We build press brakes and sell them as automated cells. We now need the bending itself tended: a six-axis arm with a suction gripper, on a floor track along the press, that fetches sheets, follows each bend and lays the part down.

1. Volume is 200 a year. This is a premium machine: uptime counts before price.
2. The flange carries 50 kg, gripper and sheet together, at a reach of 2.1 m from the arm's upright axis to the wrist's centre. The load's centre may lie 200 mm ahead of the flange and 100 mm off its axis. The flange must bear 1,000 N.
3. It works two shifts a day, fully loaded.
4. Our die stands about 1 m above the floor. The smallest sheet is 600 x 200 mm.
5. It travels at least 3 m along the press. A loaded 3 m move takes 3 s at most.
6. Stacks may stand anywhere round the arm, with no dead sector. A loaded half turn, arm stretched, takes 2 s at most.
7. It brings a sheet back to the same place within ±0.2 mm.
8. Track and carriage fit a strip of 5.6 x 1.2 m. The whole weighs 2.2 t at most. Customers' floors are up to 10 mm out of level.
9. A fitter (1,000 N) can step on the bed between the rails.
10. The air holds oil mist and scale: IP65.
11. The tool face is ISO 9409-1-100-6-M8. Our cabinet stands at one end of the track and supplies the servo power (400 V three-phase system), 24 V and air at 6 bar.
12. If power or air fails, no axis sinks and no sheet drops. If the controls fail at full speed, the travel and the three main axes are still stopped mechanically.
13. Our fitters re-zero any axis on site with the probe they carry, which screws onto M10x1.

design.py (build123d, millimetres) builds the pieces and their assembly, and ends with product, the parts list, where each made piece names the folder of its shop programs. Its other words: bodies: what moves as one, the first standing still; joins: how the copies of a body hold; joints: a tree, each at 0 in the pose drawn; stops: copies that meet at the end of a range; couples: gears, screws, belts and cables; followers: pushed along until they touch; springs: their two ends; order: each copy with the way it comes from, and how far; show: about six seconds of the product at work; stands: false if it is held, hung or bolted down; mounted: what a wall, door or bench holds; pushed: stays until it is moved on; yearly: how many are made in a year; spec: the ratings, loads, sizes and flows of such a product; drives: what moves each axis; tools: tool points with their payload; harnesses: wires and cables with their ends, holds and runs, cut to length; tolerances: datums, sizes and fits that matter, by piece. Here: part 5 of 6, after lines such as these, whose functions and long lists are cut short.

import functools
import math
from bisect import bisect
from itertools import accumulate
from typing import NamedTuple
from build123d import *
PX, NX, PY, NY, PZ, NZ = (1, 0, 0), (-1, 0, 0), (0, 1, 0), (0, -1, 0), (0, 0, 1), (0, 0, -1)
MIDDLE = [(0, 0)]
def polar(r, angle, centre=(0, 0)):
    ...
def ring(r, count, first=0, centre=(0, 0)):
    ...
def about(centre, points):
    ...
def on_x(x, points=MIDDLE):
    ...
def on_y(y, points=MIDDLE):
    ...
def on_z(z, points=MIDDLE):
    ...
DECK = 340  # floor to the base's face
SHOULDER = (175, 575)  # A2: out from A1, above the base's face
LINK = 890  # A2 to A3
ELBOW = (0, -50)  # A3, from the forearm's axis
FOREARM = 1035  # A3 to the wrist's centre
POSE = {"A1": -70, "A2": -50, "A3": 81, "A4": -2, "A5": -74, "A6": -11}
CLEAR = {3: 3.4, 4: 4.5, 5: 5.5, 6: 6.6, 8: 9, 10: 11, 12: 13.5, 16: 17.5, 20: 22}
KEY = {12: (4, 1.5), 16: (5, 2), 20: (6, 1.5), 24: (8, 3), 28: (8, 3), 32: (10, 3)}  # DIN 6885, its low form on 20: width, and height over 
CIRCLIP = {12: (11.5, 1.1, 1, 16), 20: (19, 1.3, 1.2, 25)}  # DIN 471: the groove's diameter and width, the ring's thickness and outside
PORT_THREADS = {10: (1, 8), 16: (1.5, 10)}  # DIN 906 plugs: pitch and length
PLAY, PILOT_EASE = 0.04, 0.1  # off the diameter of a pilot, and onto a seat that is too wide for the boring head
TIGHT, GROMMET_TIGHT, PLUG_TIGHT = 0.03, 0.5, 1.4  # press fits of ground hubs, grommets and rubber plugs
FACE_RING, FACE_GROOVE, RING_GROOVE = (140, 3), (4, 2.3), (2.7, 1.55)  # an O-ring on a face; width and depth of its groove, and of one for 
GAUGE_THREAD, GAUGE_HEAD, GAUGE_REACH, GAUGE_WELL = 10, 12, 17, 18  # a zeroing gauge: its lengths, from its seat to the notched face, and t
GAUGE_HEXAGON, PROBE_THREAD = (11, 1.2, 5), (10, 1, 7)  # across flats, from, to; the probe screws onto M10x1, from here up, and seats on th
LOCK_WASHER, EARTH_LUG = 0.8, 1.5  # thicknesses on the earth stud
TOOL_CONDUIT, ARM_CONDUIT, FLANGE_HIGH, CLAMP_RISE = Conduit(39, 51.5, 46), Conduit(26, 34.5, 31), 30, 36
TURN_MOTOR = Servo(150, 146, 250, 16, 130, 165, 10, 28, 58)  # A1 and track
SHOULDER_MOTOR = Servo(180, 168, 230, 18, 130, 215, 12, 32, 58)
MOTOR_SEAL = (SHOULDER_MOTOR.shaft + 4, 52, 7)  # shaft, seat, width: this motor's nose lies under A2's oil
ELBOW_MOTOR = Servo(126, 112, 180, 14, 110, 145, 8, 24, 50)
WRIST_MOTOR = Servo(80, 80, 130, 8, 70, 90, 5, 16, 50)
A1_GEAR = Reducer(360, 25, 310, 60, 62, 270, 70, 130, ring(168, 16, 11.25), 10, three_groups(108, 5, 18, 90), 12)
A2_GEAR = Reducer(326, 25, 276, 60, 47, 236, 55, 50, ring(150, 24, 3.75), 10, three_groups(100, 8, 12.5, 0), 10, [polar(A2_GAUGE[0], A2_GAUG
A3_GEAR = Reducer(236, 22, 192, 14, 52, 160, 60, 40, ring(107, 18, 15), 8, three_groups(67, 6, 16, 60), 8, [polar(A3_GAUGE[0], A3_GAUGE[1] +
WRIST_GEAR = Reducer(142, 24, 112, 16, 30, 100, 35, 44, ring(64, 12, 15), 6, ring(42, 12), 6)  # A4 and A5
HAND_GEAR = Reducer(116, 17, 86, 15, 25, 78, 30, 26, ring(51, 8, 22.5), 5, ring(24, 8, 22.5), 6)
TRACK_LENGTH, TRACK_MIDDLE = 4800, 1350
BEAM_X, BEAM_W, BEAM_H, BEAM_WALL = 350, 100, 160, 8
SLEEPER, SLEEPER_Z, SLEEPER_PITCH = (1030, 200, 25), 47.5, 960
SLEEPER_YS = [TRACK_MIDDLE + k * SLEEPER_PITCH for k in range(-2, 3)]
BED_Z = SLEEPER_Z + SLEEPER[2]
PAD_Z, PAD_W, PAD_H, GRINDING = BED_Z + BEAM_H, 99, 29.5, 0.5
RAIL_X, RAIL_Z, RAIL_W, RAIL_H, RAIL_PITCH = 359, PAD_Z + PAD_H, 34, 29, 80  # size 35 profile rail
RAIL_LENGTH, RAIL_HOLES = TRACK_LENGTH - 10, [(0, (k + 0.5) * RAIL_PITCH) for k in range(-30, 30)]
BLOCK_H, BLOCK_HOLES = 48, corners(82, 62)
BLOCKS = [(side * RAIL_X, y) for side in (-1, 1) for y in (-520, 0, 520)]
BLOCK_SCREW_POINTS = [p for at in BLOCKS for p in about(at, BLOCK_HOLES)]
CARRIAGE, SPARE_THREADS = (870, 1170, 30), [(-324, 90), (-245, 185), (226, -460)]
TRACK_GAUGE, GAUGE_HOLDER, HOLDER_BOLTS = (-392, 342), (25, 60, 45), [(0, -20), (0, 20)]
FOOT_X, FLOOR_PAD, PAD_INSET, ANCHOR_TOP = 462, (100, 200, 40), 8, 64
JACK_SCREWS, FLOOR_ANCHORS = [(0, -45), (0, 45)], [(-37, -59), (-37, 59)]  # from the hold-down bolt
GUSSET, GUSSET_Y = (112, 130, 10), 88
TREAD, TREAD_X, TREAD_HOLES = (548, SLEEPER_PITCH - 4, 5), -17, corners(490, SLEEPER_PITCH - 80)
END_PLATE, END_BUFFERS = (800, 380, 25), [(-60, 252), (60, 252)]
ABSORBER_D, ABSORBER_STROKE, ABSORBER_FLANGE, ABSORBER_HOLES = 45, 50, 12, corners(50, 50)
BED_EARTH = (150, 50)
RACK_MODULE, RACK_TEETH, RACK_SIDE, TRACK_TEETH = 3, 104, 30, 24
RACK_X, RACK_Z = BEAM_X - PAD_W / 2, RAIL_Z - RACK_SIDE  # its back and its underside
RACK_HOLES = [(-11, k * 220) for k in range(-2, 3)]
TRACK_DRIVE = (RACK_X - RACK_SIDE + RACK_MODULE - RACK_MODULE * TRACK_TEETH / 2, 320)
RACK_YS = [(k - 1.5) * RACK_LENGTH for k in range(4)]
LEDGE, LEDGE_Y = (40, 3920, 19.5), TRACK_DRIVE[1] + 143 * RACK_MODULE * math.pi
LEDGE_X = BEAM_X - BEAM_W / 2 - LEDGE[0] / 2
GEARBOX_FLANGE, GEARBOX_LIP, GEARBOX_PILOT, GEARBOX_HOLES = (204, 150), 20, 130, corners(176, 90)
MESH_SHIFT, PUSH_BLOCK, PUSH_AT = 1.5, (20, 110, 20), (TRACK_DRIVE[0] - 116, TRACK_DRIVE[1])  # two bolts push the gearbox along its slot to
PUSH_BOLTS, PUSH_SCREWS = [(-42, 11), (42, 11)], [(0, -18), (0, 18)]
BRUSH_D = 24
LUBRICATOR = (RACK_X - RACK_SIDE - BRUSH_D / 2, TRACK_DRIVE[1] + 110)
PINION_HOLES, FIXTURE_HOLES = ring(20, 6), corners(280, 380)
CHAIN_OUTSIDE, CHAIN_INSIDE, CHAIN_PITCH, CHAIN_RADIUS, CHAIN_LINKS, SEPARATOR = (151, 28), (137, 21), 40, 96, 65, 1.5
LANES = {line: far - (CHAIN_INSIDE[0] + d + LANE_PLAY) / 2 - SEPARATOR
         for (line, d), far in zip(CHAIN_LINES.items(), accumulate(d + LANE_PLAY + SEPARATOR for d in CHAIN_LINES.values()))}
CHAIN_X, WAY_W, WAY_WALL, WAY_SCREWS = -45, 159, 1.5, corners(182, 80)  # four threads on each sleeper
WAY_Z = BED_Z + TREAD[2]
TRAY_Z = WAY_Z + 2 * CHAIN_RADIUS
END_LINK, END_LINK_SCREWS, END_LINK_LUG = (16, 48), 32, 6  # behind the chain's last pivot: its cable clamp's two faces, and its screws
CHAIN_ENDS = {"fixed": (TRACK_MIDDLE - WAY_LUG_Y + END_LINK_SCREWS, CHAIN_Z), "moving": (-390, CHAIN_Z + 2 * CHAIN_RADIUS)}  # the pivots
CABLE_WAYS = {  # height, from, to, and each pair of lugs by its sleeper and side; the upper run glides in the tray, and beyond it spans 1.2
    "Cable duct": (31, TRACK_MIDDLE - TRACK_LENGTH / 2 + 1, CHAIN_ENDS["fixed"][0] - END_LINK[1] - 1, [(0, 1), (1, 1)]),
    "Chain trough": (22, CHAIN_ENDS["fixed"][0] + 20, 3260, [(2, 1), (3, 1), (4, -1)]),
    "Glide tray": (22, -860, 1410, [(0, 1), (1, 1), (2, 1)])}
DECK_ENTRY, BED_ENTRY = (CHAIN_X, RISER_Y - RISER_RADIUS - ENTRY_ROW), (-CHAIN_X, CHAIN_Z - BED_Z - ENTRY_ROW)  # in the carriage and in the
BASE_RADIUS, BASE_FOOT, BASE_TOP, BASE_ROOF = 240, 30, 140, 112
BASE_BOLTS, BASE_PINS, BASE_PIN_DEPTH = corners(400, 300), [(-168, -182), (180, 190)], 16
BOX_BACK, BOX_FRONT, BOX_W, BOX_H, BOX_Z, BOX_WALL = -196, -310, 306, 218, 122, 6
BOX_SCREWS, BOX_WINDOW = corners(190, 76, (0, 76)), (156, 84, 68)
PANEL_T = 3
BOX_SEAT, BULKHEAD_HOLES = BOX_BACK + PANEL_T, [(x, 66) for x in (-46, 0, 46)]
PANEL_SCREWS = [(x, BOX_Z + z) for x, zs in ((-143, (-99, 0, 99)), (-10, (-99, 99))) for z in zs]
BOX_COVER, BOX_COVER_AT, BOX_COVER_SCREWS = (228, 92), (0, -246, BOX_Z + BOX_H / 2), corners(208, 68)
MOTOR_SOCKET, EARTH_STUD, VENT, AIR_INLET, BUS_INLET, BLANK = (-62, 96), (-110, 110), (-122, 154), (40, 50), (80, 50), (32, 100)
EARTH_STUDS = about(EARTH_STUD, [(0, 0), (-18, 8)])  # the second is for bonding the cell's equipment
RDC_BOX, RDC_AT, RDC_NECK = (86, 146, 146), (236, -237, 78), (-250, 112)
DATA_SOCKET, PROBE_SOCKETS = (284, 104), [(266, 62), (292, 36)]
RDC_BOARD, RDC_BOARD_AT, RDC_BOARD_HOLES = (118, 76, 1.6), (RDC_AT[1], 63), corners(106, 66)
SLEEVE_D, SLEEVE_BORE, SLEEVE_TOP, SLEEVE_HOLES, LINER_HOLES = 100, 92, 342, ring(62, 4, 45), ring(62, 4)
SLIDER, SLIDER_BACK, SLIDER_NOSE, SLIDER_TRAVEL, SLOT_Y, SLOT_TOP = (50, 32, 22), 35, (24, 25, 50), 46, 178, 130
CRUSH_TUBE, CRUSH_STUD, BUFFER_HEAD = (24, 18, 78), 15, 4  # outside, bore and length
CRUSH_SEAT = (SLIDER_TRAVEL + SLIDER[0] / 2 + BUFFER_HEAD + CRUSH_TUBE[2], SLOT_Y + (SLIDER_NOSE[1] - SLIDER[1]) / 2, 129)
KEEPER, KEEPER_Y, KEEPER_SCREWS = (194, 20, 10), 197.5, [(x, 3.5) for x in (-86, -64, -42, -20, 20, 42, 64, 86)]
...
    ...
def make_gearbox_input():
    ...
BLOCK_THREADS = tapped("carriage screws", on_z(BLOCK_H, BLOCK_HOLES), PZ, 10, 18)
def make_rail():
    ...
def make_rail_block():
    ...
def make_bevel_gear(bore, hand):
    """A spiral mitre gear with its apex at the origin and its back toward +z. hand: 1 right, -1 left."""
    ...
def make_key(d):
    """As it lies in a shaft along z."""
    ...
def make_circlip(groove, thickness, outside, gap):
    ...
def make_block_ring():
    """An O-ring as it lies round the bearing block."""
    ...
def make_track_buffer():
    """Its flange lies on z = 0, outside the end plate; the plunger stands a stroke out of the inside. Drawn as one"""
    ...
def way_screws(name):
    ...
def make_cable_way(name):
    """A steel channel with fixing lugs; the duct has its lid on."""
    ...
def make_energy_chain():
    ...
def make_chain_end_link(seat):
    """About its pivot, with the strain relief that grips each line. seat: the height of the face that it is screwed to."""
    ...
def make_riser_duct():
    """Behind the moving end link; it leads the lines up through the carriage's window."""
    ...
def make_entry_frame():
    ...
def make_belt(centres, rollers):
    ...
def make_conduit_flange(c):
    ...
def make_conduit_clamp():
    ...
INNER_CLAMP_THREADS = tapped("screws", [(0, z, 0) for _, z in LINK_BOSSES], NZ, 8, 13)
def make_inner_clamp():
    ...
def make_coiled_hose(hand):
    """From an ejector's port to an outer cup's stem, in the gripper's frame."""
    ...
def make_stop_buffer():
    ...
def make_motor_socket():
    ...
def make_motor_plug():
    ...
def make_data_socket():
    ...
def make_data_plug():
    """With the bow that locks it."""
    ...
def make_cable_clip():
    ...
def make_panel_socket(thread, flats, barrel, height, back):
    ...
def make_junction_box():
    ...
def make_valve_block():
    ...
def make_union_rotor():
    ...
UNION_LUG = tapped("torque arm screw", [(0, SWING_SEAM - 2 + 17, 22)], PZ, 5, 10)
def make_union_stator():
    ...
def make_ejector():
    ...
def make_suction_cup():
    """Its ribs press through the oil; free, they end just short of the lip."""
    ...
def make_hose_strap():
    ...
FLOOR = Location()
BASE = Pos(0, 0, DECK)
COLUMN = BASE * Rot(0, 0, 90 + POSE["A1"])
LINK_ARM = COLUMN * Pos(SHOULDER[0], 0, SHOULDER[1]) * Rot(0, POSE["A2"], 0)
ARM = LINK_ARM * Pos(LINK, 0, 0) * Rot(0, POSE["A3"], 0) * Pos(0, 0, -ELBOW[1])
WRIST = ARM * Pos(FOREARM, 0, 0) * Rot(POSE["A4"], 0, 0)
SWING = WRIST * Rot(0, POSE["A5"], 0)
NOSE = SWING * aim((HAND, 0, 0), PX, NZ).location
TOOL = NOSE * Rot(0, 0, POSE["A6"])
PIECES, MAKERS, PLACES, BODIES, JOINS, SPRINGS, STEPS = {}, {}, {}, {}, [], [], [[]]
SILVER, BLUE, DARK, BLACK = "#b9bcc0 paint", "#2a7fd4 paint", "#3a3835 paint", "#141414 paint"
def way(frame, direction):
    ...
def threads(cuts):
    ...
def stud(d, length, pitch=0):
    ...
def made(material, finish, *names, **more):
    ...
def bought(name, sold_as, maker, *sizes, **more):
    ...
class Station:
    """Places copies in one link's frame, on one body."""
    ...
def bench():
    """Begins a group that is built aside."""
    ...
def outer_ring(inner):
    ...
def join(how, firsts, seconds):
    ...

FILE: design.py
made("rubber EPDM", "black rubber", "Rear gasket", "Belt gasket", "Panel gasket", "Lid gasket", "Conduit gasket")
made("stainless steel 303", "stainless steel", "Zeroing gauge",
     threads=[stud(8, GAUGE_THREAD)[0] | {"from": [0, 0, -2.5]}, stud(PROBE_THREAD[0], -GAUGE_HEAD, PROBE_THREAD[1])[0] | {"from": [0, 0, PROBE_THREAD[2]]}])
made("stainless steel 303", "stainless steel", "Gauge pin")
made("stainless steel 304", "stainless steel", "Gauge spring")
made("steel C45", "steel", "Cable sleeve")
made("PC-ABS", SILVER, "Rear cover", "Swing cover", "Belt cover")
made("FR4", "green plastic", "Resolver board")

STEEL, RUBBER, NYLON, PLATED = ({"material": m, "finish": f} for m, f in (("steel", "steel"), ("rubber FKM", "black rubber"), ("PA6", "black plastic"), ("brass", "chrome")))
for kind, motor, rating, kg in (("Turn", TURN_MOTOR, "5.6 kW 19 Nm 2800 rpm, brake 25 Nm", 21), ("Shoulder", SHOULDER_MOTOR, "6.9 kW 22 Nm 3000 rpm, 4500 at most, brake 36 Nm", 24),
                                ("Elbow", ELBOW_MOTOR, "3 kW 9.5 Nm 3000 rpm, 4500 at most, brake 16 Nm", 9.5),
                                ("Wrist", WRIST_MOTOR, "0.9 kW 2.8 Nm 3000 rpm, 5000 at most, brake 4.5 Nm", 3.4)):
    sold_as = f"AC servo motor 400 V {rating} 24 V, with resolver"
    if motor is SHOULDER_MOTOR:
        sold_as += " and oil-tight shaft seal"
        bought(f"{kind} motor seal", sold_as, make_lip_seal, *MOTOR_SEAL, **RUBBER)
    for part, maker, share, finish in (("housing", make_servo_housing, 620, BLACK), ("rotor", make_servo_rotor, 250, "steel"),
                                       ("brake", make_servo_brake, 110, "steel"), ("resolver", make_servo_resolver, 20, "copper")):
        bought(f"{kind} motor {part}", sold_as, maker, motor, grams=kg * share, material="steel", finish=finish)
for kind, gear, sold_as, kg in (("A1", A1_GEAR, "hollow cycloidal reducer 35:1, 2000 Nm, with angular-contact main bearings and seals", 62),
                                ("A2", A2_GEAR, "cycloidal reducer 161:1, 3100 Nm, with angular-contact main bearings and seals", 46),
                                ("A3", A3_GEAR, "cycloidal reducer 141:1, 1225 Nm, with angular-contact main bearings and seals", 15),
                                ("Wrist", WRIST_GEAR, "hollow cycloidal reducer 100:1, 260 Nm, 650 Nm peak, with crossed roller bearing and seals", 4.7),
                                ("Hand", HAND_GEAR, "cycloidal reducer 80:1, 120 Nm, 240 Nm peak, with crossed roller bearing and seals", 2.6)):
    fast = 12 if gear in (A2_GEAR, A3_GEAR) else 50  # grams in each kilogram
    bought(f"{kind} reducer O-ring", sold_as, make_o_ring, gear.pilot - PLAY - 3.2, 2, -6, material="rubber NBR", finish="black rubber")
    bought(f"{kind} reducer case", sold_as, make_reducer_case, gear, grams=400 * kg, material="steel", finish=SILVER)
    bought(f"{kind} reducer output", sold_as, make_reducer_output, gear, grams=(600 - fast) * kg, threads=threads([output_threads(gear)]), **STEEL)
    bought(f"{kind} reducer input", sold_as, make_reducer_input, gear, grams=fast * kg, threads=threads([A1_HUB_THREADS] * (gear is A1_GEAR)), **STEEL)
GEARBOX, GUIDE, UNION, CUP = "planetary gearbox 7:1, flange output, 350 Nm", "profile rail guide size 35", "pneumatic rotary union 6 bar with slip ring 5 x 2 A", f"flat suction cup {CUP_D} with ribs for oily sheet and M10 stem"
bought("Gearbox case", GEARBOX, make_gearbox_case, grams=5200, threads=threads(GEARBOX_THREADS[:1]), material="steel", finish=BLACK)
bought("Gearbox output", GEARBOX, make_gearbox_output, grams=1500, threads=threads(GEARBOX_THREADS[1:]), **STEEL)
bought("Gearbox input", GEARBOX, make_gearbox_input, grams=400, **STEEL)
bought("Track pinion", f"flange pinion for a planetary gearbox, module {RACK_MODULE}, {TRACK_TEETH} teeth, case-hardened and ground to grade 6", make_track_pinion, **STEEL)
bought("Rail", GUIDE, make_rail, grams=30100, **STEEL)
bought("Rail block", GUIDE, make_rail_block, grams=1560, threads=threads([BLOCK_THREADS]), **STEEL)
bought("Track buffer", f"hydraulic safety shock absorber {ABSORBER_D}, stroke {ABSORBER_STROKE}, 900 J, with square flange", make_track_buffer, grams=1600, material="steel", finish="blackened steel")
bought("Slider buffer", f"polyurethane push-in buffer {CRUSH_TUBE[0]} for a bore of {CRUSH_TUBE[1]}", make_round, stepped(-5, (CRUSH_TUBE[1] + GROMMET_TIGHT, 0), (CRUSH_TUBE[0] - 0.5, BUFFER_HEAD), edge=1), material="TPU", finish="black rubber")
bought("Lubricator", "single-point lubricator 60 ml", make_round, shank(10, 10) + [(9, 0), (9, 8), (25, 20), (25, 82, 4), (0, 82)], grams=115, threads=stud(10, 10), **NYLON)
bought("Rack brush", "round grease brush on a hollow stem, whose bristles reach into the teeth", make_round,
       shank(10, 10) + [(7, 0), (7, BLOCK_H + 1), (BRUSH_D / 2 - 0.1, BLOCK_H + 1), (BRUSH_D / 2 - 0.1, BLOCK_H + PINION_W), (0, BLOCK_H + PINION_W)], grams=40, threads=stud(10, 10), **NYLON)
for name, sold_as in zip(CABLE_WAYS, ("steel cable duct with lid", "steel guide trough", "steel support tray with a glide strip")):
    bought(name, f"{sold_as}, {WAY_W} x {CABLE_WAYS[name][0]}", make_cable_way, name, material="steel", finish="zinc steel")
bought("Stop buffer", "polyurethane stop buffer 52 x 38 x 18, 92 Shore A, bonded to a steel plate", make_stop_buffer, grams=120, material="steel", finish="black rubber")
bought("Washer M20", "ISO7089 M20", make_round, bush(37, 21, 0, 3))
bought("Washer M16", "ISO7089 M16", make_round, bush(30, 17, 0, 3))
bought("Floor anchor", "wedge anchor M16 x 180", make_round, bush(16, 0, -ANCHOR_TOP, 0, 1), threads=stud(16, 40), material="steel", finish="zinc steel")  # what stands above the floor
bought("Washer M10", "ISO7089 M10", make_round, bush(20, 10.5, 0, 2))
bought("Washer M6", "small hardened washer, ISO 7092 6, 300 HV", make_round, bush(*OUTPUT_WASHER[:2], 0, OUTPUT_WASHER[2]), material="steel", finish="zinc steel")
bought("Lock washer M8", "serrated lock washer, DIN 6798 A 8.4", make_round, bush(15, 8.4, 0, LOCK_WASHER), material="spring steel", finish="zinc steel")
bought("Sleeve seal", "radial lip seal 100x120x12 FKM", make_round, [(49.6, 0), (52, 0), (54, 9), (57, 9), (57, 0), (60.2, 0), (60.2, 12), (51, 12)], grams=70, **RUBBER)
bought("Shaft seal", "radial lip seal 25x40x7 FKM", make_round, [(12.2, 0), (14, 0), (15, 5), (18, 5), (18, 0), (20.15, 0), (20.15, 7), (13.5, 7)], grams=9, **RUBBER)
bought("Oil plug", "magnetic oil plug M12 with sealing ring", make_panel_socket, 12, 17, 12, 6, 10, grams=18, threads=stud(12, 10), **STEEL)
bought("Screw plug M8", "screw plug M8 with sealing ring", make_panel_socket, 8, 13, 8, 6, 6.5, grams=7, threads=stud(8, 6.5), **STEEL)
for d, (pitch, length) in PORT_THREADS.items():
    bought(f"Port plug M{d}", f"screw plug DIN 906 M{d}x{pitch}", make_set_screw, d, length, threads=stud(d, length, pitch), **STEEL)
bought("O-ring 90x2", "O-ring 90x2 NBR 70", make_block_ring, material="rubber NBR", finish="black rubber")
bought("Gauge clip", "DIN6799 2.3", make_circlip, 2.3, 0.6, 6, 1.9, flexible=True)
for d in (CLEAR[8], 12, 22):
    bought(f"Sealing plug {d}", f"sealing plug {d}", make_round, bush(d + PLUG_TIGHT, 0, 0, 6, 1), material="rubber NBR", finish="grey plastic")
for bore, (groove, _, thickness, outside) in CIRCLIP.items():
    pack, shim = (SHIM, 17) if bore == 12 else (SHIM + 3, 28)
    bought(f"Key {KEY[bore][0]}x4x{KEY_LENGTH}", f"parallel key DIN 6885 A {KEY[bore][0]} x 4 x {KEY_LENGTH}", make_key, bore, **STEEL)
    bought(f"Circlip {bore}", f"circlip DIN 471 {bore} x {thickness}", make_circlip, groove, thickness, outside, 2, material="spring steel", finish="blackened steel")
    bought(f"Shim pack {bore}", f"shim washers {bore} x {shim}, picked to set the mesh", make_round, bush(shim, bore + 0.1, 0, pack), **STEEL)
for name, bore, hand in (("Bevel gear 12", 12, 1), ("Left-hand bevel gear 12", 12, -1), ("Bevel gear 20", 20, -1)):
    bought(name, f"spiral mitre gear, case-hardened and ground, module {BEVEL_MODULE}, {BEVEL_TEETH} teeth, {BEVEL_SPIRAL} degrees {'right' if hand > 0 else 'left'}, bore {bore} with keyway",
           make_bevel_gear, bore, hand, **STEEL)
for d, (groove, _, thickness, outside) in SNAP_RING.items():
    bought(f"Snap ring {d}", f"snap ring for shafts {d} x {thickness}", make_circlip, groove, thickness, outside, 2, material="spring steel", finish="blackened steel")
for name, maker in (("Motor socket", make_motor_socket), ("Motor plug", make_motor_plug)):
    bought(name, "heavy-duty modular connector 16 B, 500 V, 9 contacts of 40 A, 24 of 10 A and an earth rail, with flange gasket and a six-hole M40 gland", maker, grams=280, material="aluminium", finish="aluminium")
bought("Cable clip", "rubber-lined clip DIN 3016, 18 mm", make_cable_clip, material="steel", finish="zinc steel")
DATA_CONNECTOR = "heavy-duty connector 3 A, 5 contacts, with screw-in housing M20"
bought("Data socket", DATA_CONNECTOR, make_data_socket, grams=55, threads=stud(20, 10, 1.5), material="zinc", finish="aluminium")
bought("Data plug", DATA_CONNECTOR, make_data_plug, grams=80, material="zinc", finish="aluminium")
bought("Small socket", "M12 bulkhead socket, 8 pins", make_panel_socket, 16, 19, 12, 16, 10, grams=20, threads=stud(16, 10, 1.5), **PLATED)
bought("Air inlet", "push-in bulkhead fitting 8", make_panel_socket, 16, 19, 14, 14, 14, grams=25, threads=stud(16, 14, 1.5), **PLATED)
bought("Vent", "pressure vent M12x1", make_panel_socket, 12, 17, 16, 8, 6, grams=9, threads=stud(12, 6, 1), **PLATED)
bought("Lock nut", "lock nut M16x1.5", make_nut, 16, 19, 4, grams=4, threads=[{"male": False, "d": 16, "pitch": 1.5, "from": [0, 0, 0], "to": [0, 0, 4]}], **PLATED)
bought("Board spacer", "spacer 6 x 3.2 x 8", make_round, bush(6, 3.2, 0, 8), grams=0.2, **NYLON)
bought("Tool conduit flange", "conduit flange NW 39 with a sealing insert round the lines", make_conduit_flange, TOOL_CONDUIT, grams=60, **NYLON)
bought("Arm conduit flange", "conduit flange NW 26", make_conduit_flange, ARM_CONDUIT, grams=35, **NYLON)
bought("Conduit clamp", "conduit system clamp NW 39", make_conduit_clamp, grams=120, **NYLON)
bought("Inner clamp", "conduit clamp NW 26 with two M8 inserts", make_inner_clamp, grams=90, threads=threads([INNER_CLAMP_THREADS]), **NYLON)
CHAIN = f"energy chain {CHAIN_INSIDE[0]} x {CHAIN_INSIDE[1]} inside, R {CHAIN_RADIUS}, {CHAIN_LINKS} links with separators, end links with strain relief, and a riser duct"
bought("Energy chain", CHAIN, make_energy_chain, **NYLON)

for end, seat in zip(CHAIN_ENDS, (WAY_Z, DECK - CARRIAGE[2])):
    bought(f"Energy chain {end} link", CHAIN, make_chain_end_link, seat - CHAIN_ENDS[end][1], **NYLON)
bought("Riser duct", CHAIN, make_riser_duct, **NYLON)
bought("Cable entry frame", "split cable entry frame with 11 sealing inserts", make_entry_frame, **NYLON)
bought("Tie post", "spacer bolt M5 x 125", make_round, shank(5, 8) + [(4, 0), (4, 124), (3, 125), (0, 125)], grams=50, threads=stud(5, 8), **STEEL)
for name, hand in (("Right-hand coiled hose", 1), ("Left-hand coiled hose", -1)):
    bought(name, f"{name.lower()}, PU 4 x 2.5", make_coiled_hose, hand, material="TPU", finish="#1f4f9c plastic", grams=9, tube=4)
bought("Junction box", "fieldbus I/O module 24 V 2 A, IP67", make_junction_box, grams=450, material="PC", finish="#d9dad6 plastic")
bought("Valve block", "valve terminal, 6 normally open 3/2 valves 24 V 1 W, with pressure switch", make_valve_block, grams=700, material="aluminium", finish="#2a2c30 paint")
bought("Workpiece", "sheet steel channel", make_workpiece, prop=True, **STEEL)
bought("Hose strap", "hook-and-loop hose strap with eye", make_hose_strap, grams=30, material="rubber", finish="black rubber")
bought("Union rotor", UNION, make_union_rotor, grams=420, material="aluminium", finish="chrome")
bought("Union stator", UNION, make_union_stator, grams=180, threads=threads([UNION_LUG]), material="aluminium", finish="chrome")
bought("Ejector", "compact vacuum ejector 6 bar, 4 ports, with non-return valve, vacuum switch and normally closed blow-off valve 24 V 1 W", make_ejector, grams=110, material="acetal", finish="#d8d2bc plastic")
bought("Cup stem", CUP, make_round, [(1.5, -35), (2, -35), (2, -42), (4, -42), (4, -32), (5, -31), (5, 0), (9, 0), (9, CUP_HIGH - 16), (1.5, CUP_HIGH - 16)], grams=45, threads=stud(10, 31), **PLATED)
bought("Suction cup", CUP, make_suction_cup, grams=22, material="rubber NBR", finish="#8d8a3c plastic")

# ---------------------------------------------------------------- Track bed: one MAG weldment, levelled and aligned on its pads, through which the floor is then drilled
bed = Station(FLOOR, "track")
BOTH = (-1, 1)
feet = [(side * FOOT_X, y) for y in SLEEPER_YS for side in BOTH]
floor_pads = [name for side in BOTH for name in bed.place("Floor pad", [(side * (FOOT_X - PAD_INSET), y, 0) for y in SLEEPER_YS], x=(side, 0, 0))]
bed.step(floor_pads, PZ)
bench()
sleepers = bed.put("Sleeper", on_z(SLEEPER_Z, [(0, y) for y in SLEEPER_YS]))
beams = join("weld", bed.put("Beam", on_z(BED_Z + BEAM_H / 2, [(side * BEAM_X, TRACK_MIDDLE) for side in BOTH])), sleepers)
for side, beam in zip(BOTH, beams):
    for sleeper, y in zip(sleepers, SLEEPER_YS):
        spots = [(side * (BEAM_X + BEAM_W / 2), y + k * GUSSET_Y + side * GUSSET[2] / 2, BED_Z) for k in BOTH]
        join("weld", bed.put("Gusset", spots, (0, -side, 0), (side, 0, 0), side=(side, 0, 0), travel=130), [beam, sleeper])
    join("weld", bed.put("Rail pad", [(side * BEAM_X, TRACK_MIDDLE, PAD_Z)], x=(side, 0, 0)), [beam])
join("weld", bed.put("Rack ledge", [(LEDGE_X, LEDGE_Y, RACK_Z - LEDGE[2])], side=NX), beams[1:])
track_ends = [bed.at((0, TRACK_MIDDLE + side * (TRACK_LENGTH / 2 + END_PLATE[2]), BED_Z), (0, -side, 0), (side, 0, 0)) for side in BOTH]
for end in track_ends:
    join("weld", end.put("End plate", side=NZ), beams)
jacks = [p for at in feet for p in about(at, JACK_SCREWS)]
bed.nuts(20, on_z(BED_Z, jacks))
bed.bolts(20, 70, on_z(FLOOR_PAD[2] + 70, jacks))
bed.close("bed", PZ, 100)
bed.put("Washer M20", on_z(BED_Z, feet))
bed.bolts(20, 70, on_z(BED_Z + 3, feet))
anchor_points = [(side * (FOOT_X + x), at + y) for at in SLEEPER_YS for side in BOTH for x, y in FLOOR_ANCHORS]
anchors = bed.put("Floor anchor", on_z(ANCHOR_TOP, anchor_points), travel=80)
bed.put("Washer M16", on_z(FLOOR_PAD[2], anchor_points))
bed.nuts(16, on_z(FLOOR_PAD[2] + 3, anchor_points))
treads = [(TREAD_X, y + SLEEPER_PITCH / 2) for y in SLEEPER_YS[:-1]]
bed.put("Tread plate", on_z(BED_Z, treads), travel=260)
bed.screws(6, 14, on_z(WAY_Z, [p for at in treads for p in about(at, TREAD_HOLES)]))
for name in ("Cable duct", "Chain trough"):
    bed.put(name, on_z(WAY_Z))
bed.screws(8, 25, on_z(WAY_Z + WAY_WALL, way_screws("Chain trough")[2:]))
bed.put("Tray post", on_z(WAY_Z + WAY_WALL, way_screws("Glide tray")))
bed.put("Glide tray", on_z(TRAY_Z))
bed.screws(8, 16, on_z(TRAY_Z + WAY_WALL, way_screws("Glide tray")))
chain_ends = [bed.on(body).at((CHAIN_X, *at)) for body, at in zip(("track", "carriage"), CHAIN_ENDS.values())]
end_links = [station.place(f"Energy chain {end} link") for station, end in zip(chain_ends, CHAIN_ENDS)]
bed.step([*end_links[0], *bed.place("Energy chain", on_x(CHAIN_X)), *end_links[1], *chain_ends[1].place("Riser duct")], PZ, in_place="wound")
bed.screws(8, 25, on_z(WAY_Z + END_LINK_LUG, way_lugs(CHAIN_ENDS["fixed"][0] - END_LINK_SCREWS)))
fixed_grips, moving_grips = ({line: station.hold(link, (x, -END_LINK_SCREWS, 0), PY) for line, x in LANES.items()} for station, link in zip(chain_ends, end_links))
bed_grips = track_ends[0].at((*BED_ENTRY, 0), NZ, NX).entry_frame()
for y in RACK_YS:
    bed.put("Rack", [(RACK_X, LEDGE_Y + y, RACK_Z)])
    bed.screws(8, 35, on_z(RAIL_Z - 9, about((RACK_X, LEDGE_Y + y), RACK_HOLES)))
rails = [(side * RAIL_X, TRACK_MIDDLE) for side in BOTH]
rail_blocks = bed.step(bed.place("Rail", on_z(RAIL_Z, rails)) + bed.on("carriage").place("Rail block", on_z(RAIL_Z, BLOCKS)), PZ)[len(rails):]
rail_screws = on_z(RAIL_Z + RAIL_H - 12, [p for at in rails for p in about(at, RAIL_HOLES)])
hidden = [p for p in rail_screws if any(abs(p[1] - y) < RAIL_PITCH for _, y in BLOCKS)]
bed.screws(8, 30, [p for p in rail_screws if p not in hidden])
bed.screws(8, 30, hidden, aside={block: [0, 2 * RAIL_PITCH, 0] for block in rail_blocks})
for end in track_ends:
    end.put("Track buffer", on_z(0, END_BUFFERS), side=NZ, travel=80)
    end.screws(8, 25, on_z(-ABSORBER_FLANGE, [p for at in END_BUFFERS for p in about(at, ABSORBER_HOLES)]), NZ)
track_ends[0].put("Lock washer M8", on_z(0, [BED_EARTH]), NZ)
bed_earth = track_ends[0].bolts(8, 16, on_z(-LOCK_WASHER - EARTH_LUG, [BED_EARTH]), NZ)

# ---------------------------------------------------------------- Carriage and its drive
base = Station(BASE, "carriage")
bench()
carriage = base.put("Carriage", on_z(-CARRIAGE[2]))
deck_grips = base.at((*DECK_ENTRY, 0)).entry_frame()
holder = base.at((*TRACK_GAUGE, -CARRIAGE[2] - GAUGE_HOLDER[2]))
holder.put("Gauge holder", side=NZ)
base.bolts(10, 45, on_z(0, about(TRACK_GAUGE, HOLDER_BOLTS)))
holder.gauge(HOLDER_SEAT, PZ, 80)
base.put("Rack brush", on_z(-CARRIAGE[2], [LUBRICATOR]), NZ)
base.put("Lubricator", on_z(0, [LUBRICATOR]))
base.close("carriage", PZ, 120)
base.screws(10, 30, on_z(-14, BLOCK_SCREW_POINTS))
for side, at in zip(BOTH, way_lugs(CHAIN_ENDS["moving"][0] - END_LINK_SCREWS)):
    base.bolts(8, 20, on_z(-CARRIAGE[2] - END_LINK_LUG, [at]), NZ, path=[[0, 0, -22], [side * 30, 0, 0], [0, -260, 0], [0, 0, 300]])
gearbox = base.at((*TRACK_DRIVE, 0), x=NX)
bench()
gearbox.step(gearbox.place("Gearbox case") + gearbox.on("track pinion").place("Gearbox output") + gearbox.on("track rotor").place("Gearbox input"), PZ)
gearbox.on("track pinion").put("Track pinion", on_z(GEARBOX_FACE - PINION_W), side=NZ)
gearbox.on("track pinion").screws(8, 30, on_z(GEARBOX_FACE - PINION_W + 9, PINION_HOLES), NZ)
gearbox.close("track gearbox", PZ, 130)
gearbox.put("Washer M10", on_z(GEARBOX_LIP, GEARBOX_HOLES))
gearbox.screws(10, 35, on_z(GEARBOX_LIP + 2, GEARBOX_HOLES))
pusher = base.at((*PUSH_AT, 0))
pusher.put("Push block")
pusher.screws(10, 35, on_z(PUSH_BLOCK[2], PUSH_SCREWS))
pusher.nuts(8, on_x(-PUSH_BLOCK[0] / 2, PUSH_BOLTS), NX, travel=10)
pusher.bolts(8, 35, on_x(TRACK_DRIVE[0] - GEARBOX_FLANGE[0] / 2 - PUSH_AT[0] - 35, PUSH_BOLTS), NX)
MOTORS = {"track": base.at((*TRACK_DRIVE, GEARBOX_LIP), NZ, NX)}
SERVOS = {"track": MOTORS["track"].servo("Turn", "track rotor")}
MOTORS["track"].screws(10, 30, on_z(-TURN_MOTOR.lip, TURN_MOTOR.holes()), NZ)

# ---------------------------------------------------------------- Base and A1: the reducer's output stands still, and its case turns with the column
column = Station(COLUMN, "column")
base.pin_pair(12, 40, BASE_PIN_DEPTH, on_z(-BASE_PIN_DEPTH, BASE_PINS), PZ, carriage)
bench()  # the arm is built and wired on a stand that leaves the base open from below
join("press", column.put("Column"), column.put("Sleeve seal", on_z(321), side=NZ, travel=130))
a1 = column.at((0, 0, COLUMN_Z), NZ)
bench()
a1.reducer("A1", "carriage", "A1 input", spin=90 + POSE["A1"])
column.on("A1 input").put("Centre gear", on_z(A1_HUB_Z))
column.on("A1 input").screws(6, 20, on_z(A1_HUB_Z + 10, A1_HUB_HOLES))
column.close("A1 gearing", NZ, 130)
a1.screws(10, 45, on_z(A1_GEAR.lip, [at for at in A1_GEAR.case_holes if at not in DOG_SCREWS]))
bench()
stop_tooth = join("weld", a1.put("Stop tooth", [(-DOG_RADIUS, 0, A1_GEAR.lip + DOG_T)]), a1.put("Stop dog", on_z(A1_GEAR.lip), side=NZ))
a1.close("stop dog", PZ, 60)
a1.screws(10, 60, on_z(A1_GEAR.lip + DOG_T, DOG_SCREWS))
bench()
base.put("Base")
base.face_ring((0, 0, BASE_TOP), PZ)
base.plugs("Base")
slider_buffers = []
for side in BOTH:
    anvil = base.at((side * CRUSH_SEAT[0], *CRUSH_SEAT[1:]), (-side, 0, 0))
    crush_tube = anvil.put("Crush tube", path=[[-side * (CRUSH_STUD + 1), 0, 0], [0, 0, 60]])
    slider_buffers += join("press", anvil.put("Slider buffer", on_z(CRUSH_TUBE[2]), path=[[-side * 8, 0, 0], [0, 0, 60]]), crush_tube)
stop_slider = base.on("stop slider").put("Stop slider", [(0, SLOT_Y, SLOT_TOP - SLIDER[2])])
base.put("Stop keeper", [(0, KEEPER_Y, SLOT_TOP)])
base.screws(8, 25, on_z(SLOT_TOP + KEEPER[2], about((0, KEEPER_Y), KEEPER_SCREWS)))
base.put("Gauge post", on_z(SLOT_TOP, [GAUGE_POST]))
base.close("base", NZ, 60)
base.screws(12, 50, on_z(BASE_ROOF, [(x, -y) for x, y in A1_GEAR.output_holes]), NZ)
bench()
base.put("Cable sleeve", on_z(BASE_ROOF))
base.at((0, 0, BASE_ROOF)).spigot_ring(SLEEVE_R, SLEEVE_RING)
base.close("cable sleeve", NZ, 360)
base.screws(5, 12, on_z(BASE_ROOF - 5, SLEEVE_HOLES), NZ)
base.put("Sleeve liner", on_z(BASE_ROOF - 5), side=NZ, travel=360)
base.screws(4, 8, on_z(BASE_ROOF - 5 - LINER_SEAT, LINER_HOLES), NZ)


def fit_motor(axis, station, kind, motor, driven, length, screw, travel, spin=0):
    """A main motor, with its pinion or drive shaft keyed on."""
    MOTORS[axis], rotor = station, f"{axis} rotor"
    bench()
    SERVOS[axis] = station.servo(kind, rotor, spin)
    shaft = station.on(rotor).at((0, 0, 3 + length), NZ, spin=-spin)
    shaft.put(driven, side=NZ)
    shaft.grub(6, 8, (0, motor.shaft / 2, length - GRUB_DEPTH), PY)
    station.close(f"{axis} motor", NZ, travel)
    station.screws(motor.screw, screw, on_z(-motor.lip, motor.holes()), NZ)


column.face_ring((*A1_DRIVE, A1_SEAT), PZ)
fit_motor("A1", column.at((*A1_DRIVE, A1_SEAT), NZ, PY), "Turn", TURN_MOTOR, "A1 pinion", A1_PINION_LENGTH, 35, 140, 90)
column.put("Oil plug", [A1_FILLER], NY)
column.put("Oil plug", [A2_FILLER])
column.plugs("Column")
column.put("Screw plug M8", STOP_PLUG, NY)
column.gauge(A1_GAUGE, PZ)
join("press", column.put("Sealing plug 9", [(x, y - 6, z) for x, y, z in COLUMN_FIXTURE[0]], PY, travel=10), ["Column-1"])

# ---------------------------------------------------------------- A2 and the link arm
link = Station(LINK_ARM, "link arm")
a2 = column.at(*on_y(A2_SEAT, [SHOULDER]), NY)
a2.reducer("A2", "link arm", "A2 rotor", spin=-POSE["A2"], travel=160)
a2.screws(10, 45, on_z(A2_GEAR.lip, A2_GEAR.case_holes))
column.face_ring(*on_y(A2_MOTOR_SEAT, [SHOULDER]), PY)
fit_motor("A2", column.at(*on_y(A2_MOTOR_SEAT, [SHOULDER]), NY, NX), "Shoulder", SHOULDER_MOTOR, "Shoulder drive shaft", SHOULDER_SHAFT, 35, 370, 180)
bench()
link.put("Link arm")
for side in BOTH:
    for seat in buffer_seats(side):
        flank = link.at(seat, (0, 0, side))
        flank.put("Stop buffer")
        flank.screws(6, 14, on_z(BUFFER_PLATE[2], BUFFER_HOLES))
for seat in LINK_GAUGES:
    link.gauge(seat, NY, 55)
link.close("link arm", NY, 80)
link.screws(10, 60, on_y(LINK_FLOORS[0], A2_GEAR.output_holes), NY)

# ---------------------------------------------------------------- A3, the arm and the wrist's motors
arm = Station(ARM, "arm")
bench()
housing = arm.put("Arm housing")
join("press", arm.put("Shaft seal", on_y(SHAFT_SEAL_Y, [ELBOW]), PY, side=NY), housing)
arm.plugs("Arm housing")
join("press", arm.put("Sealing plug 9", [(x, y - 6.5, z) for x, y, z in ARM_FIXTURE], PY, travel=10), housing)
arm.put("Screw plug M8", on_y(-86, [ARM_POCKET]), NY)
a3 = arm.at(*on_y(A3_SEAT, [ELBOW]), NY)
a3.reducer("A3", "link arm", "A3 rotor", spin=POSE["A3"])
a3.screws(8, 35, on_z(A3_GEAR.lip, A3_GEAR.case_holes))
stop_bar = arm.at(*on_y(A3_SEAT, on_stop_bar(MIDDLE)), NY, radial(STOP_BAR_TURN))
stop_bar.pins(12, 30, on_z(-12, STOP_PINS), PZ, housing)
stop_bar.put("Stop bar")
stop_bar.screws(12, 70, on_z(STOP_BAR[1] - 13, STOP_SCREWS))
arm.put("Forearm", side=PX)
arm.put("Washer M10", on_x(ARM_END + TUBE_FLANGE, TUBE_SCREWS), PX)
arm.screws(10, 45, on_x(ARM_END + TUBE_FLANGE + 2, TUBE_SCREWS), PX)
a4 = arm.at((A4_SEAT, 0, 0), PX)
a4_gear = a4.reducer("Wrist", "wrist", "A4 shaft", spin=POSE["A4"])
a4.screws(6, 35, on_z(WRIST_GEAR.lip, WRIST_GEAR.case_holes))
arm.close("arm", PY, 80)
link.screws(8, 45, on_y(LINK_FLOORS[1], about((LINK, 0), A3_GEAR.output_holes)), NY)


def fit_belt(station, origin, out, toward, centres, length=0, rollers=()):
    length = length or BELT_PITCH * round(2 * centres / BELT_PITCH + PULLEY_TEETH)
    name = bought(f"Belt {length}", f"high-torque timing belt HTD {length}-5M-{BELT_W}", make_belt, centres, rollers, material="rubber CR", finish="black rubber", grams=round(length * BELT_W / 250))
    return station.put(name, [origin], out, toward, in_place="wound")


def fit_side_belt(axis):
    """The belt and its roller, a wide ball bearing on an eccentric. One key swings this to tension the belt while another tightens its screw."""
    x, z = polar(IDLER_THROW, IDLER_TURN[axis], IDLER_AT[axis])
    belt, raised = fit_belt(wrist, (0, CROSS_BELT_Y[axis], 0), PY, NX, -CROSS_X[axis], SIDE_BELTS[axis], [(-x, z)]), CROSS_BELT_Y[axis] - CROSS_BELT_Y["A5"]
    if raised:
        wrist.put("Idler foot", on_y(IDLER_SEAT, [IDLER_AT[axis]]), PY)
    idler = wrist.at((x, IDLER_SEAT + raised, z), PY, PX, -IDLER_TURN[axis])
    bench()
    eccentric = idler.put("Idler eccentric")
    join("glue", idler.bearing("62204", (0, 0, IDLER_COLLAR[1]), PZ, [], "wrist"), eccentric)
    idler.close(f"{axis} idler", PZ, 45)
    idler.screws(6, 55 if raised else 35, [(-IDLER_THROW, 0, IDLER_HIGH)])
    return belt


shafts, wheels, belts, motor_wheels = {}, {}, {}, {}
bench()
motor_plate = arm.put("Motor plate", on_x(MOTOR_PLATE_X - MOTOR_PLATE_T), PX)
ring_seat = arm.bearing("627", (TAIL_X, 0, 0), PX, motor_plate, "A6 shaft")
for axis, toward, kind in (("A6", NZ, "Motor pulley"), ("A5", NY, "Motor pulley"), ("A4", PZ, "Long motor pulley")):
    MOTORS[axis] = arm.at((MOTOR_PLATE_X - MOTOR_PLATE_T, *WRIST_MOTORS[axis]), PX, toward)
    bench()
    SERVOS[axis] = MOTORS[axis].servo("Wrist", f"{axis} rotor")
    wheel = arm.on(f"{axis} rotor").at((BELT_X[axis], *WRIST_MOTORS[axis]), NX, toward)
    motor_wheels[axis] = wheel.put(kind, side=NZ)
    wheel.grub(4, 6, (0, WRIST_MOTOR.shaft / 2, PULLEY_GRUB[kind]), PY)
    arm.close(f"{axis} motor", NX, 150)
    arm.screws(5, 16, on_x(MOTOR_PLATE_X - MOTOR_PLATE_T - WRIST_MOTOR.lip, [p for p in WRIST_MOTOR.holes(WRIST_MOTORS[axis]) if math.hypot(*p) > 16]), NX, well=130)
arm.put("Bridge post", on_x(MOTOR_PLATE_X, BRIDGE_POSTS), PX)
for axis, kind, around in (("A6", "Small-bore pulley", "A5 shaft"), ("A5", "Tube pulley", "A4 shaft"), ("A4", "Bearing pulley", "arm")):
    shaft, outside = arm.on(f"{axis} shaft"), arm.on(around)
    bench()
    shafts[axis] = shaft.put(f"{axis} shaft", z=PX, spin=POSE["A4"] * (axis in CROSS_X))
    if axis == "A4":
        bridge_ring = join("press", arm.bearing("6906", (BRIDGE_X + BRIDGE_T, 0, 0), NX, [], shaft.body, travel=30), shafts[axis])
        join("glue", outer_ring(bridge_ring), arm.put("Bearing bridge", on_x(BRIDGE_X), PX, side=NX))
    else:
        code, places = STEADIES[axis]
        d, _, width = THIN_BEARINGS[code]
        for x in places:
            shaft.put(f"Snap ring {d}", on_x(x), NX, in_place="opened")
            join("glue", outside.bearing(code, (x, 0, 0), PX, [], shaft.body, travel=STUB_FLOOR - x), shafts[axis])
            shaft.put(f"Snap ring {d}", on_x(x + width), PX, in_place="opened")
    if axis == "A5":
        tube_ring = join("glue", outside.bearing("6804", (BELT_X["A4"], 0, 0), NX, [], shaft.body, travel=30), shafts[axis])
    wheels[axis] = join("press", shaft.put(kind, on_x(BELT_X[axis] - PULLEY_W), PX, side=NX), shafts[axis])
    arm.close(f"{axis} shaft", PX, 900)
    belts[axis] = fit_belt(arm, (BELT_X[axis], 0, 0), NX, (0, *WRIST_MOTORS[axis]), math.hypot(*WRIST_MOTORS[axis]))
join("press", ring_seat, shafts["A6"])
join("glue", outer_ring(tube_ring), wheels["A4"])
arm.screws(6, 90, on_x(BRIDGE_X + BRIDGE_T, BRIDGE_POSTS), PX)
wrist_drive = STEPS.pop()

# ---------------------------------------------------------------- Wrist: two mitre pairs and two belts lead A5 and A6 to the swing axis
wrist = Station(WRIST, "wrist")
wrist.lip_seal(QUILL_SEAL, (QUILL_SEAL_X, 0, 0), PX, a4_gear[1:2], PX)
bench()
wrist_housing = wrist.put("Wrist housing")
quill, stub = (wrist.on(f"{axis} shaft") for axis in CROSS_X)
quill_gear, stub_gear = (shaft.at((x, 0, 0), NX, PY) for shaft, x in zip((quill, stub), CROSS_X.values()))
bench()
a5_quill = quill.put("A5 quill", on_x(-FOREARM), PX)
join("press", wrist.bearing("3905", (WRIST_BACK, 0, 0), PX, wrist_housing, quill.body, travel=40), a5_quill)
quill_gear.shims(20, side=NZ)
quill_gear.key(20)
wrist.close("quill", NX, 60)


def through_well(ahead):
    return [way(WRIST, (ahead, 0, 0)), way(WRIST, (0, 170, 0))]


drivers = {"A5": quill_gear.put("Bevel gear 20", path=through_well(22))}
quill_gear.circlip(20)
drawn_back = stub.put("A6 stub", on_x(-FOREARM), PX, side=NX, travel=160) + stub_gear.circlip(12, BEVEL_BACK, PZ)
drawn_back += stub_gear.shims(12, path=through_well(29), aside=dict.fromkeys(drawn_back, way(WRIST, (-33, 0, 0)))) + stub_gear.key(12, travel=140)
drivers["A6"] = stub_gear.put("Left-hand bevel gear 12", path=through_well(28), aside=dict.fromkeys(drawn_back, way(WRIST, (-33, 0, 0))))
stub_gear.circlip(12)
quill.lip_seal(STUB_SEAL, (STUB_RING_X - FOREARM, 0, 0), PX, a5_quill, NX, 40)
join("glue", quill.bearing("6701", (STUB_RING_X - FOREARM, 0, 0), NX, [], stub.body, travel=30), drawn_back[:1])
join("glue", wrist.bearing("6900", (STUB_END - 6, 0, 0), PX, wrist_housing, stub.body, travel=20), drawn_back[:1])
join("press", wrist.put("Sealing plug 22", on_x(STUB_END + 1), PX, travel=12), wrist_housing)
wrist.plugs("Wrist housing")
wrist.face_ring((WRIST_BACK, 0, 0), NX, QUILL_RING)
wrist.close("wrist housing", PX, 40)
wrist.put("Washer M6", on_x(WRIST_BACK + WRIST_FLANGE, OUTPUT_SCREWS), PX, travel=135)
wrist.screws(6, 25, on_x(WRIST_BACK + WRIST_FLANGE + OUTPUT_WASHER[2], OUTPUT_SCREWS), PX, well=135)
join("press", wrist.put("Sealing plug 12", on_x(KEY_WAY_MOUTH - 6, OUTPUT_SCREWS), PX, travel=40), wrist_housing)
STEPS.append(wrist_drive)
arm.close("wrist drive", NX, 1200)
arm.screws(8, 25, on_x(MOTOR_PLATE_X - MOTOR_PLATE_T, MOTOR_PLATE_SCREWS), NX)
tie_post = arm.put("Tie post", on_x(MOTOR_PLATE_X - MOTOR_PLATE_T, [TIE_POST]), NX, travel=130)
arm.plugs("Forearm")
fit_motor("A3", arm.at(*on_y(ARM_HALF, [ELBOW]), NY), "Elbow", ELBOW_MOTOR, "Elbow drive shaft", ELBOW_SHAFT, 30, 250)

bench()
block = wrist.put("Bearing block", [(BLOCK_MIDDLE, BELT_FLOOR, 0)], PY)
cross_bevels, cross_wheels = {}, {}
for axis, x in CROSS_X.items():
    cross = wrist.on(f"{axis} cross shaft")
    bevel = cross.at((x, 0, 0), PY, PZ, 180 / BEVEL_TEETH)
    wrist.lip_seal(CROSS_SEAL, (x, CROSS_SEAL_Y + CROSS_SEAL[2], 0), NY, block, NY)
    bench()
    shaft = join("press", bevel.put(CROSS_SHAFTS[axis][0]), wrist.bearing("6001", (x, BEVEL_BACK + 8, 0), NY, block, cross.body, travel=30))
    bevel.shims(12, side=NZ)
    bevel.key(12)
    cross_bevels[axis] = bevel.put("Bevel gear 12", side=NZ)
    bevel.circlip(12)
    wrist.close(cross.body, NY, 100)
    join("press", wrist.bearing("6001", (x, BELT_FLOOR + BLOCK_TOP - 8, 0), PY, block, cross.body, travel=40), shaft)
    y, out = (CROSS_BELT_Y[axis], PY) if axis == "A5" else (CROSS_BELT_Y[axis] + PULLEY_W, NY)
    cross_wheels[axis] = join("press", cross.put("Small-bore pulley", [(x, y, 0)], out, side=PY), shaft)
wrist.put("O-ring 90x2", [(BLOCK_MIDDLE, BELT_FLOOR - RING_GROOVE[0] / 2, 0)], PY, in_place="opened")
wrist.close("bearing block", PY, 130)
wrist.screws(5, 16, on_y(BELT_FLOOR + BLOCK_TOP, BLOCK_SCREWS), PY)
a5 = wrist.at((0, A5_SEAT, 0), NY)
a5_gear = a5.reducer("Wrist", "swing", "A5 input", spin=-POSE["A5"])
a5.screws(6, 35, on_z(WRIST_GEAR.lip, WRIST_GEAR.case_holes))
a5_input = wrist.on("A5 input")
bench()
sleeve = join("glue", a5_input.put("A5 input sleeve", on_y(CROSS_BELT_Y["A5"]), NY), a5_gear[2:3])  # pushed home to its collar; the spline drives, retaining compound keeps it in
a5_wheel = join("press", a5_input.put("Bearing pulley", on_y(CROSS_BELT_Y["A5"] + PULLEY_W), NY, side=PY), sleeve)
wrist.close("A5 input", PY, 60)
side_belts = {"A5": fit_side_belt("A5")}

# ---------------------------------------------------------------- Swing housing, A6 and the flange
swing, tool = Station(SWING, "swing"), Station(TOOL, "flange")
bench()
swing_housing = swing.put("Swing housing")
swing.lip_seal(CROSS_SEAL, (0, SWING_FACE, 0), NY, swing_housing, PY)
swing.close("swing housing", NY, 170)
swing.put("Washer M6", on_y(SWING_FACE - WRIST_FLANGE, OUTPUT_SCREWS), NY)
swing.screws(6, 25, on_y(SWING_FACE - WRIST_FLANGE - OUTPUT_WASHER[2], OUTPUT_SCREWS), NY)
bevel = swing.on("A6 input").at((0, 0, 0), PX, NY)
bench()
join("press", bevel.put("A6 input shaft"), swing.bearing("6802", (40, 0, 0), PX, swing_housing, bevel.body, NX, 30))
bevel.shims(12, side=NZ)
bevel.key(12)
swing.close("A6 input", PX, 130)
swing.lip_seal(INPUT_SEAL, (INPUT_SEAL_X + INPUT_SEAL[2], 0, 0), NX, swing_housing, PX, 120)
a6 = swing.at((A6_SEAT, 0, 0), PX, NZ)

a6_gear = a6.reducer("Hand", "flange", "A6 input", spin=POSE["A6"])
a6.screws(5, 25, on_z(HAND_GEAR.lip, HAND_GEAR.case_holes))
a6_bevel = bevel.put("Left-hand bevel gear 12", path=[way(SWING, (-26, 0, 0)), way(SWING, (0, -120, 0))])
bevel.circlip(12)
bevel = swing.on("swing shaft").at((0, 0, 0), NY, PZ, 180 / BEVEL_TEETH)
bench()
swing_shaft = join("press", bevel.put("Swing shaft", z=NZ), a5_input.bearing("6201", (0, CROSS_BELT_Y["A5"], 0), PY, a5_wheel, bevel.body, travel=30))
swing_wheel = join("press", swing.on(bevel.body).put("Small-bore pulley", on_y(CROSS_BELT_Y["A6"]), PY), swing_shaft)
swing.close("swing shaft", PY, 190)
bevel.put("Shim pack 12", on_z(BEVEL_FRONT - SHIM))  # this pack sets the mesh; the one behind the gear takes up the end play under the lid
bevel.key(12, path=[way(bevel.frame, (5, 0, 0)), way(bevel.frame, (0, 0, 60))])
swing_bevel = bevel.put("Bevel gear 12")
bevel.shims(12)
bench()
lid = swing.at((0, SWING_SEAM, 0), PY)
join("glue", swing.bearing("6001", (0, -BEVEL_BACK - 8, 0), PY, lid.put("Gear lid"), bevel.body), swing_shaft)
lid.spigot_ring(LID_R, LID_RING)
lid.plugs("Gear lid")
swing.close("gear lid", NY, 60)
swing.screws(5, 16, on_y(SWING_SEAM - LID_T, LID_SCREWS), NY)
side_belts["A6"] = fit_side_belt("A6")
wrist.gasket("Belt gasket", (0, BELT_SEAM, 0), PY)
wrist.put("Belt cover", on_y(BELT_SEAM), PY)
wrist.screws(4, 12, on_y(BELT_SEAM + 4.5, BELT_COVER_SCREWS), PY)
swing.put("Swing cover", on_y(SWING_SEAM), NY)
swing.screws(5, 14, on_y(SWING_SEAM - 5, SWING_COVER_SCREWS), NY)
flange = tool.put("Tool flange", on_z(-FLANGE_T))
tool.screws(6, 16, on_z(7 - FLANGE_T, HAND_GEAR.output_holes))
tool.diamond_pin(8, 20, FLANGE_PIN_DEPTH, *on_z(-FLANGE_PIN_DEPTH, FLANGE_PIN), PZ, *on_z(-FLANGE_PIN_DEPTH), flange)  # the pilot centres the tool
arm.gauge(A4_GAUGE, NX)
wrist.gauge(A5_GAUGE, PY)

# ---------------------------------------------------------------- Gripper
nose = Station(NOSE, "swing")
bench()
tool.put("Gripper adapter")
tool.step(tool.place("Union rotor", on_z(ADAPTER_T)) + nose.place("Union stator", on_z(ADAPTER_T)), PZ)
tool.put("Gripper stem", on_z(STEM_Z))
tool.screws(6, 70, on_z(2, UNION_HOLES), NZ)
tool.close("gripper foot", PZ, 40)
tool.screws(8, 25, on_z(ADAPTER_T, FLANGE_HOLES))
nose.put("Torque arm", [(0, SWING_SEAM - 2, ADAPTER_T + 24)], PY, NZ, side=NY)
swing.pin_pair(4, 20, GAUGE_ARM_PIN_DEPTH, on_y(SWING_SEAM + GAUGE_ARM_PIN_DEPTH, GAUGE_ARM_PINS), NY, swing_housing)
swing.put("Gauge arm", [(GAUGE_ARM_X, SWING_SEAM - 2, 0)], NY)
swing.screws(5, 25, on_y(SWING_SEAM - 2 - GAUGE_ARM[2], TORQUE_ARM_SCREWS), NY)
swing.gauge((A6_GAUGE_X, SWING_SEAM - 2 - GAUGE_ARM[2], 0), NY)
nose.screws(5, 12, on_z(ADAPTER_T + 24, [UNION_LUG.points[0][:2]]))
ejectors = [tool.at((0, side * STEM[1] / 2, STEM_Z), (0, side, 0), (-side, 0, 0)) for side in BOTH]
for ejector in ejectors:
    ejector.put("Ejector")
    ejector.screws(4, 25, on_z(18, EJECTOR_SCREWS))
tool.put("Gripper spine", on_z(SPINE_Z))
tool.screws(6, 30, on_z(BAR_Z, SPINE_SCREWS))
tool.put("Cross bar", on_z(BAR_Z, [(x, 0) for x in BAR_XS]))
tool.screws(6, 20, on_z(BAR_Z + CROSS_BAR[2], [p for x in BAR_XS for p in about((x, 0), BAR_SCREWS)]))
CUPS = [(x, side * CUP_Y) for side in BOTH for x in BAR_XS]
for at in CUPS:
    tool.step(tool.place("Cup stem", on_z(CUP_LIP - CUP_HIGH, [at])) + tool.place("Suction cup", on_z(CUP_LIP - 16, [at])), PZ)
tool.nuts(10, on_z(BAR_Z, CUPS), NZ, travel=28)
for name, spin, cup in (("Right-hand", 0, 8), ("Right-hand", 180, 1), ("Left-hand", 0, 4), ("Left-hand", 180, 5)):  # bent into push-in fittings
    join("press", tool.put(f"{name} coiled hose", spin=spin, in_place="threaded"), [f"Cup stem-{cup}", f"Ejector-{1 + (cup > 4)}"])

# ---------------------------------------------------------------- Elbow shelf and the conduits' holders
arm.put("Shelf post", on_z(POST_Z, ARM_POSTS))
shelf = arm.at((0, 0, SHELF_Z + SHELF[2]))
conduit_end = arm.at((*CONDUIT_END, SHELF_Z + SHELF[2] + 3), NZ, (*polar(1, CONDUIT_TURN), 0))
tool_end = conduit_end.at((0, *BRACKETS["Conduit bracket"][5][0][:2]), NX)
bench()
arm.put("Elbow shelf", on_z(SHELF_Z))
conduit_end.put("Conduit bracket", side=NZ, travel=80)
conduit_end.screws(6, 10, [(x, y, 0) for x, y, _ in BRACKETS["Conduit bracket"][4]], NZ)
tool_inlet = tool_end.hold(tool_end.put("Tool conduit flange"), (0, 0, FLANGE_HIGH / 2), PZ)
tool_end.screws(4, 14, on_z(5.5, ring(TOOL_CONDUIT.ears, 2)))
tool_end.nuts(4, on_z(-3, ring(TOOL_CONDUIT.ears, 2)), NZ, travel=8)
arm.close("shelf", PZ, 60)
shelf.screws(8, 45, on_z(0, ARM_POSTS))
shelf.put("Junction box", on_z(0, [JUNCTION_AT]))
shelf.put("Valve block", on_z(0, [VALVES_AT]))
shelf.screws(5, 12, on_z(4, about(JUNCTION_AT, JUNCTION_SCREWS) + about(VALVES_AT, VALVE_SCREWS)))
strap = join("tie", arm.put("Hose strap", on_x(STRAP_X), PX, (0, *polar(1, STRAP_TURN)), in_place="wound"), ["Forearm-1"])
# The arm's two harnesses are laid now, with their conduits, flanges, plate and gasket threaded on. Their lower ends, still without housings, go in at the column's
# open window and down the sleeve; a hand under the base coils them and leads them out of its window. Clamps, grommets, plate, bulkhead and boxes close after them.
LAID = strap[0]
link_clamps, conduit_ends = [], []
for x in LINK_CLAMPS:
    link_clamps.append(link.hold(link.put("Conduit clamp", [(x, LINK_PAD_Y, 0)], NY), (x, LINK_PAD_Y - CLAMP_RISE, 0), PX))
    link.screws(6, 30, on_y(LINK_PAD_Y - 21, about((x, 0), CLAMP_HOLES)), NY)
inner_clamp = link.put("Inner clamp", [(LINK_BOSSES[0][0], INNER_PAD_Y, 0)], PY, path=[way(LINK_ARM, (-402, 42, 0)), way(LINK_ARM, (0, -200, 0))])
link.screws(8, 35, on_y(LINK_PAD_Y, LINK_BOSSES), NY)
shoulder_outlets = column.cable_seal(*on_y(COLUMN_FAR + 3, [MOTOR_OUTLET]), PY, ["Column-1"], SHOULDER_SEAL)
elbow_outlets = arm.cable_seal(*on_y(ELBOW_OUTLET_Y, [ELBOW_OUTLET]), PY, housing, ELBOW_SEAL)
column.gasket("Conduit gasket", (0, PLATE_Y, 0), NY)
column.put("Conduit plate", on_y(PLATE_Y), NY, travel=20)
column.screws(5, 12, on_y(PLATE_Y - PLATE_T, PLATE_SCREWS), NY)
for station, kind, conduit in ((column.at(*on_y(PLATE_Y - PLATE_T, [TOOL_OUTLET]), NY, spin=TOOL_EARS), "Tool", TOOL_CONDUIT),
                               (column.at(*on_y(PLATE_Y - PLATE_T, [ARM_OUTLET]), NY, spin=ARM_EARS), "Arm", ARM_CONDUIT),
                               (arm.at(*on_y(ARM_INLET_Y, [ARM_INLET]), NY), "Arm", ARM_CONDUIT)):
    conduit_ends.append(station.hold(station.put(f"{kind} conduit flange"), (0, 0, FLANGE_HIGH / 2), PZ))
    station.screws(4, 10, on_z(5.5, ring(conduit.ears, 2)))

# ---------------------------------------------------------------- Connector box, resolver box and covers
bulkhead = base.put("Bulkhead", on_y(BOX_SEAT), NY, travel=30)
base.put("Connector box", side=NY)
base.screws(6, 20, on_y(BOX_BACK - BOX_WALL, BOX_SCREWS), NY, path=[[0, -150, 0], [0, 0, 300]])
bulkhead_grips = [base.grommet(at, NY, bulkhead, (bore, *MIDDLE))[0] for bore, at in zip((19, 23, 15), on_y(BOX_BACK, BULKHEAD_HOLES))]
base.put("Box neck", on_x(BOX_SIDE, [RDC_NECK]), PX)
resolver_box = base.put("Resolver box", side=PX)
base.screws(5, 100, on_x(RDC_AT[0] + BOX_WALL, about(RDC_NECK, RDC_NECK_HOLES)), PX)
neck_grip = base.grommet(*on_x(RDC_AT[0] + BOX_WALL + 1.5, [RDC_NECK]), PX, resolver_box, (18, *MIDDLE))[0]
data_socket = base.put("Data socket", on_y(RDC_FACE, [DATA_SOCKET]), NY)
probe_socket, track_socket = base.put("Small socket", on_y(RDC_FACE, PROBE_SOCKETS), NY)
board = base.at((RDC_AT[0] + BOX_WALL + 8, *RDC_BOARD_AT), PX, NY)
board.put("Board spacer", on_z(-8, RDC_BOARD_HOLES), travel=90)
resolver_board = board.put("Resolver board", travel=90)
board_screws = board.screws(3, 14, on_z(RDC_BOARD[2], RDC_BOARD_HOLES))
panel = base.at((0, BOX_FRONT - PANEL_T, 0), NY)
panel.gasket("Panel gasket", (0, 0, -PANEL_T), PZ)
bench()
motor_panel = panel.put("Motor panel", on_z(-PANEL_T))
motor_socket = panel.put("Motor socket", on_z(0, [MOTOR_SOCKET]))
panel.screws(4, 12, on_z(5, about(MOTOR_SOCKET, SOCKET_SCREWS)))
panel.nuts(4, on_z(-PANEL_T, about(MOTOR_SOCKET, SOCKET_SCREWS)), NZ)
panel.put("Vent", on_z(0, [VENT]))
earth_stud = panel.bolts(8, 25, on_z(-PANEL_T, EARTH_STUDS), NZ, spin=90)
panel.nuts(8, on_z(0, EARTH_STUDS), spin=90)
panel.close("motor panel", PZ, 40)
bench()
media_panel = panel.put("Media panel", on_z(-PANEL_T))
panel.put("Blanking plate", on_z(0, [BLANK]))
panel.screws(4, 10, on_z(PANEL_T, about(BLANK, BLANK_SCREWS)))
panel.nuts(4, on_z(-PANEL_T, about(BLANK, BLANK_SCREWS)), NZ)
air_inlet = panel.put("Air inlet", on_z(0, [AIR_INLET]))
bus_inlet = panel.put("Small socket", on_z(0, [BUS_INLET]))
panel.put("Lock nut", on_z(-PANEL_T, [AIR_INLET, BUS_INLET]), NZ)
panel.close("media panel", PZ, 40)
panel.screws(5, 12, on_z(0, [(side * x, z) for x, z in PANEL_SCREWS for side in BOTH]), path=[[0, -60, 0], [0, 0, 300]])
base.put("Box cover", [BOX_COVER_AT], side=NY)
base.screws(4, 10, on_z(BOX_COVER_AT[2] + PANEL_T, about(BOX_COVER_AT, BOX_COVER_SCREWS)))
base.gasket("Lid gasket", *on_x(RDC_AT[0] + RDC_BOX[0], [RDC_MIDDLE]), PX)
base.put("Resolver box lid", on_x(RDC_AT[0] + RDC_BOX[0], [RDC_MIDDLE]), PX)
base.screws(5, 12, on_x(RDC_AT[0] + RDC_BOX[0] + PANEL_T, about(RDC_MIDDLE, RDC_LID_SCREWS)), PX)
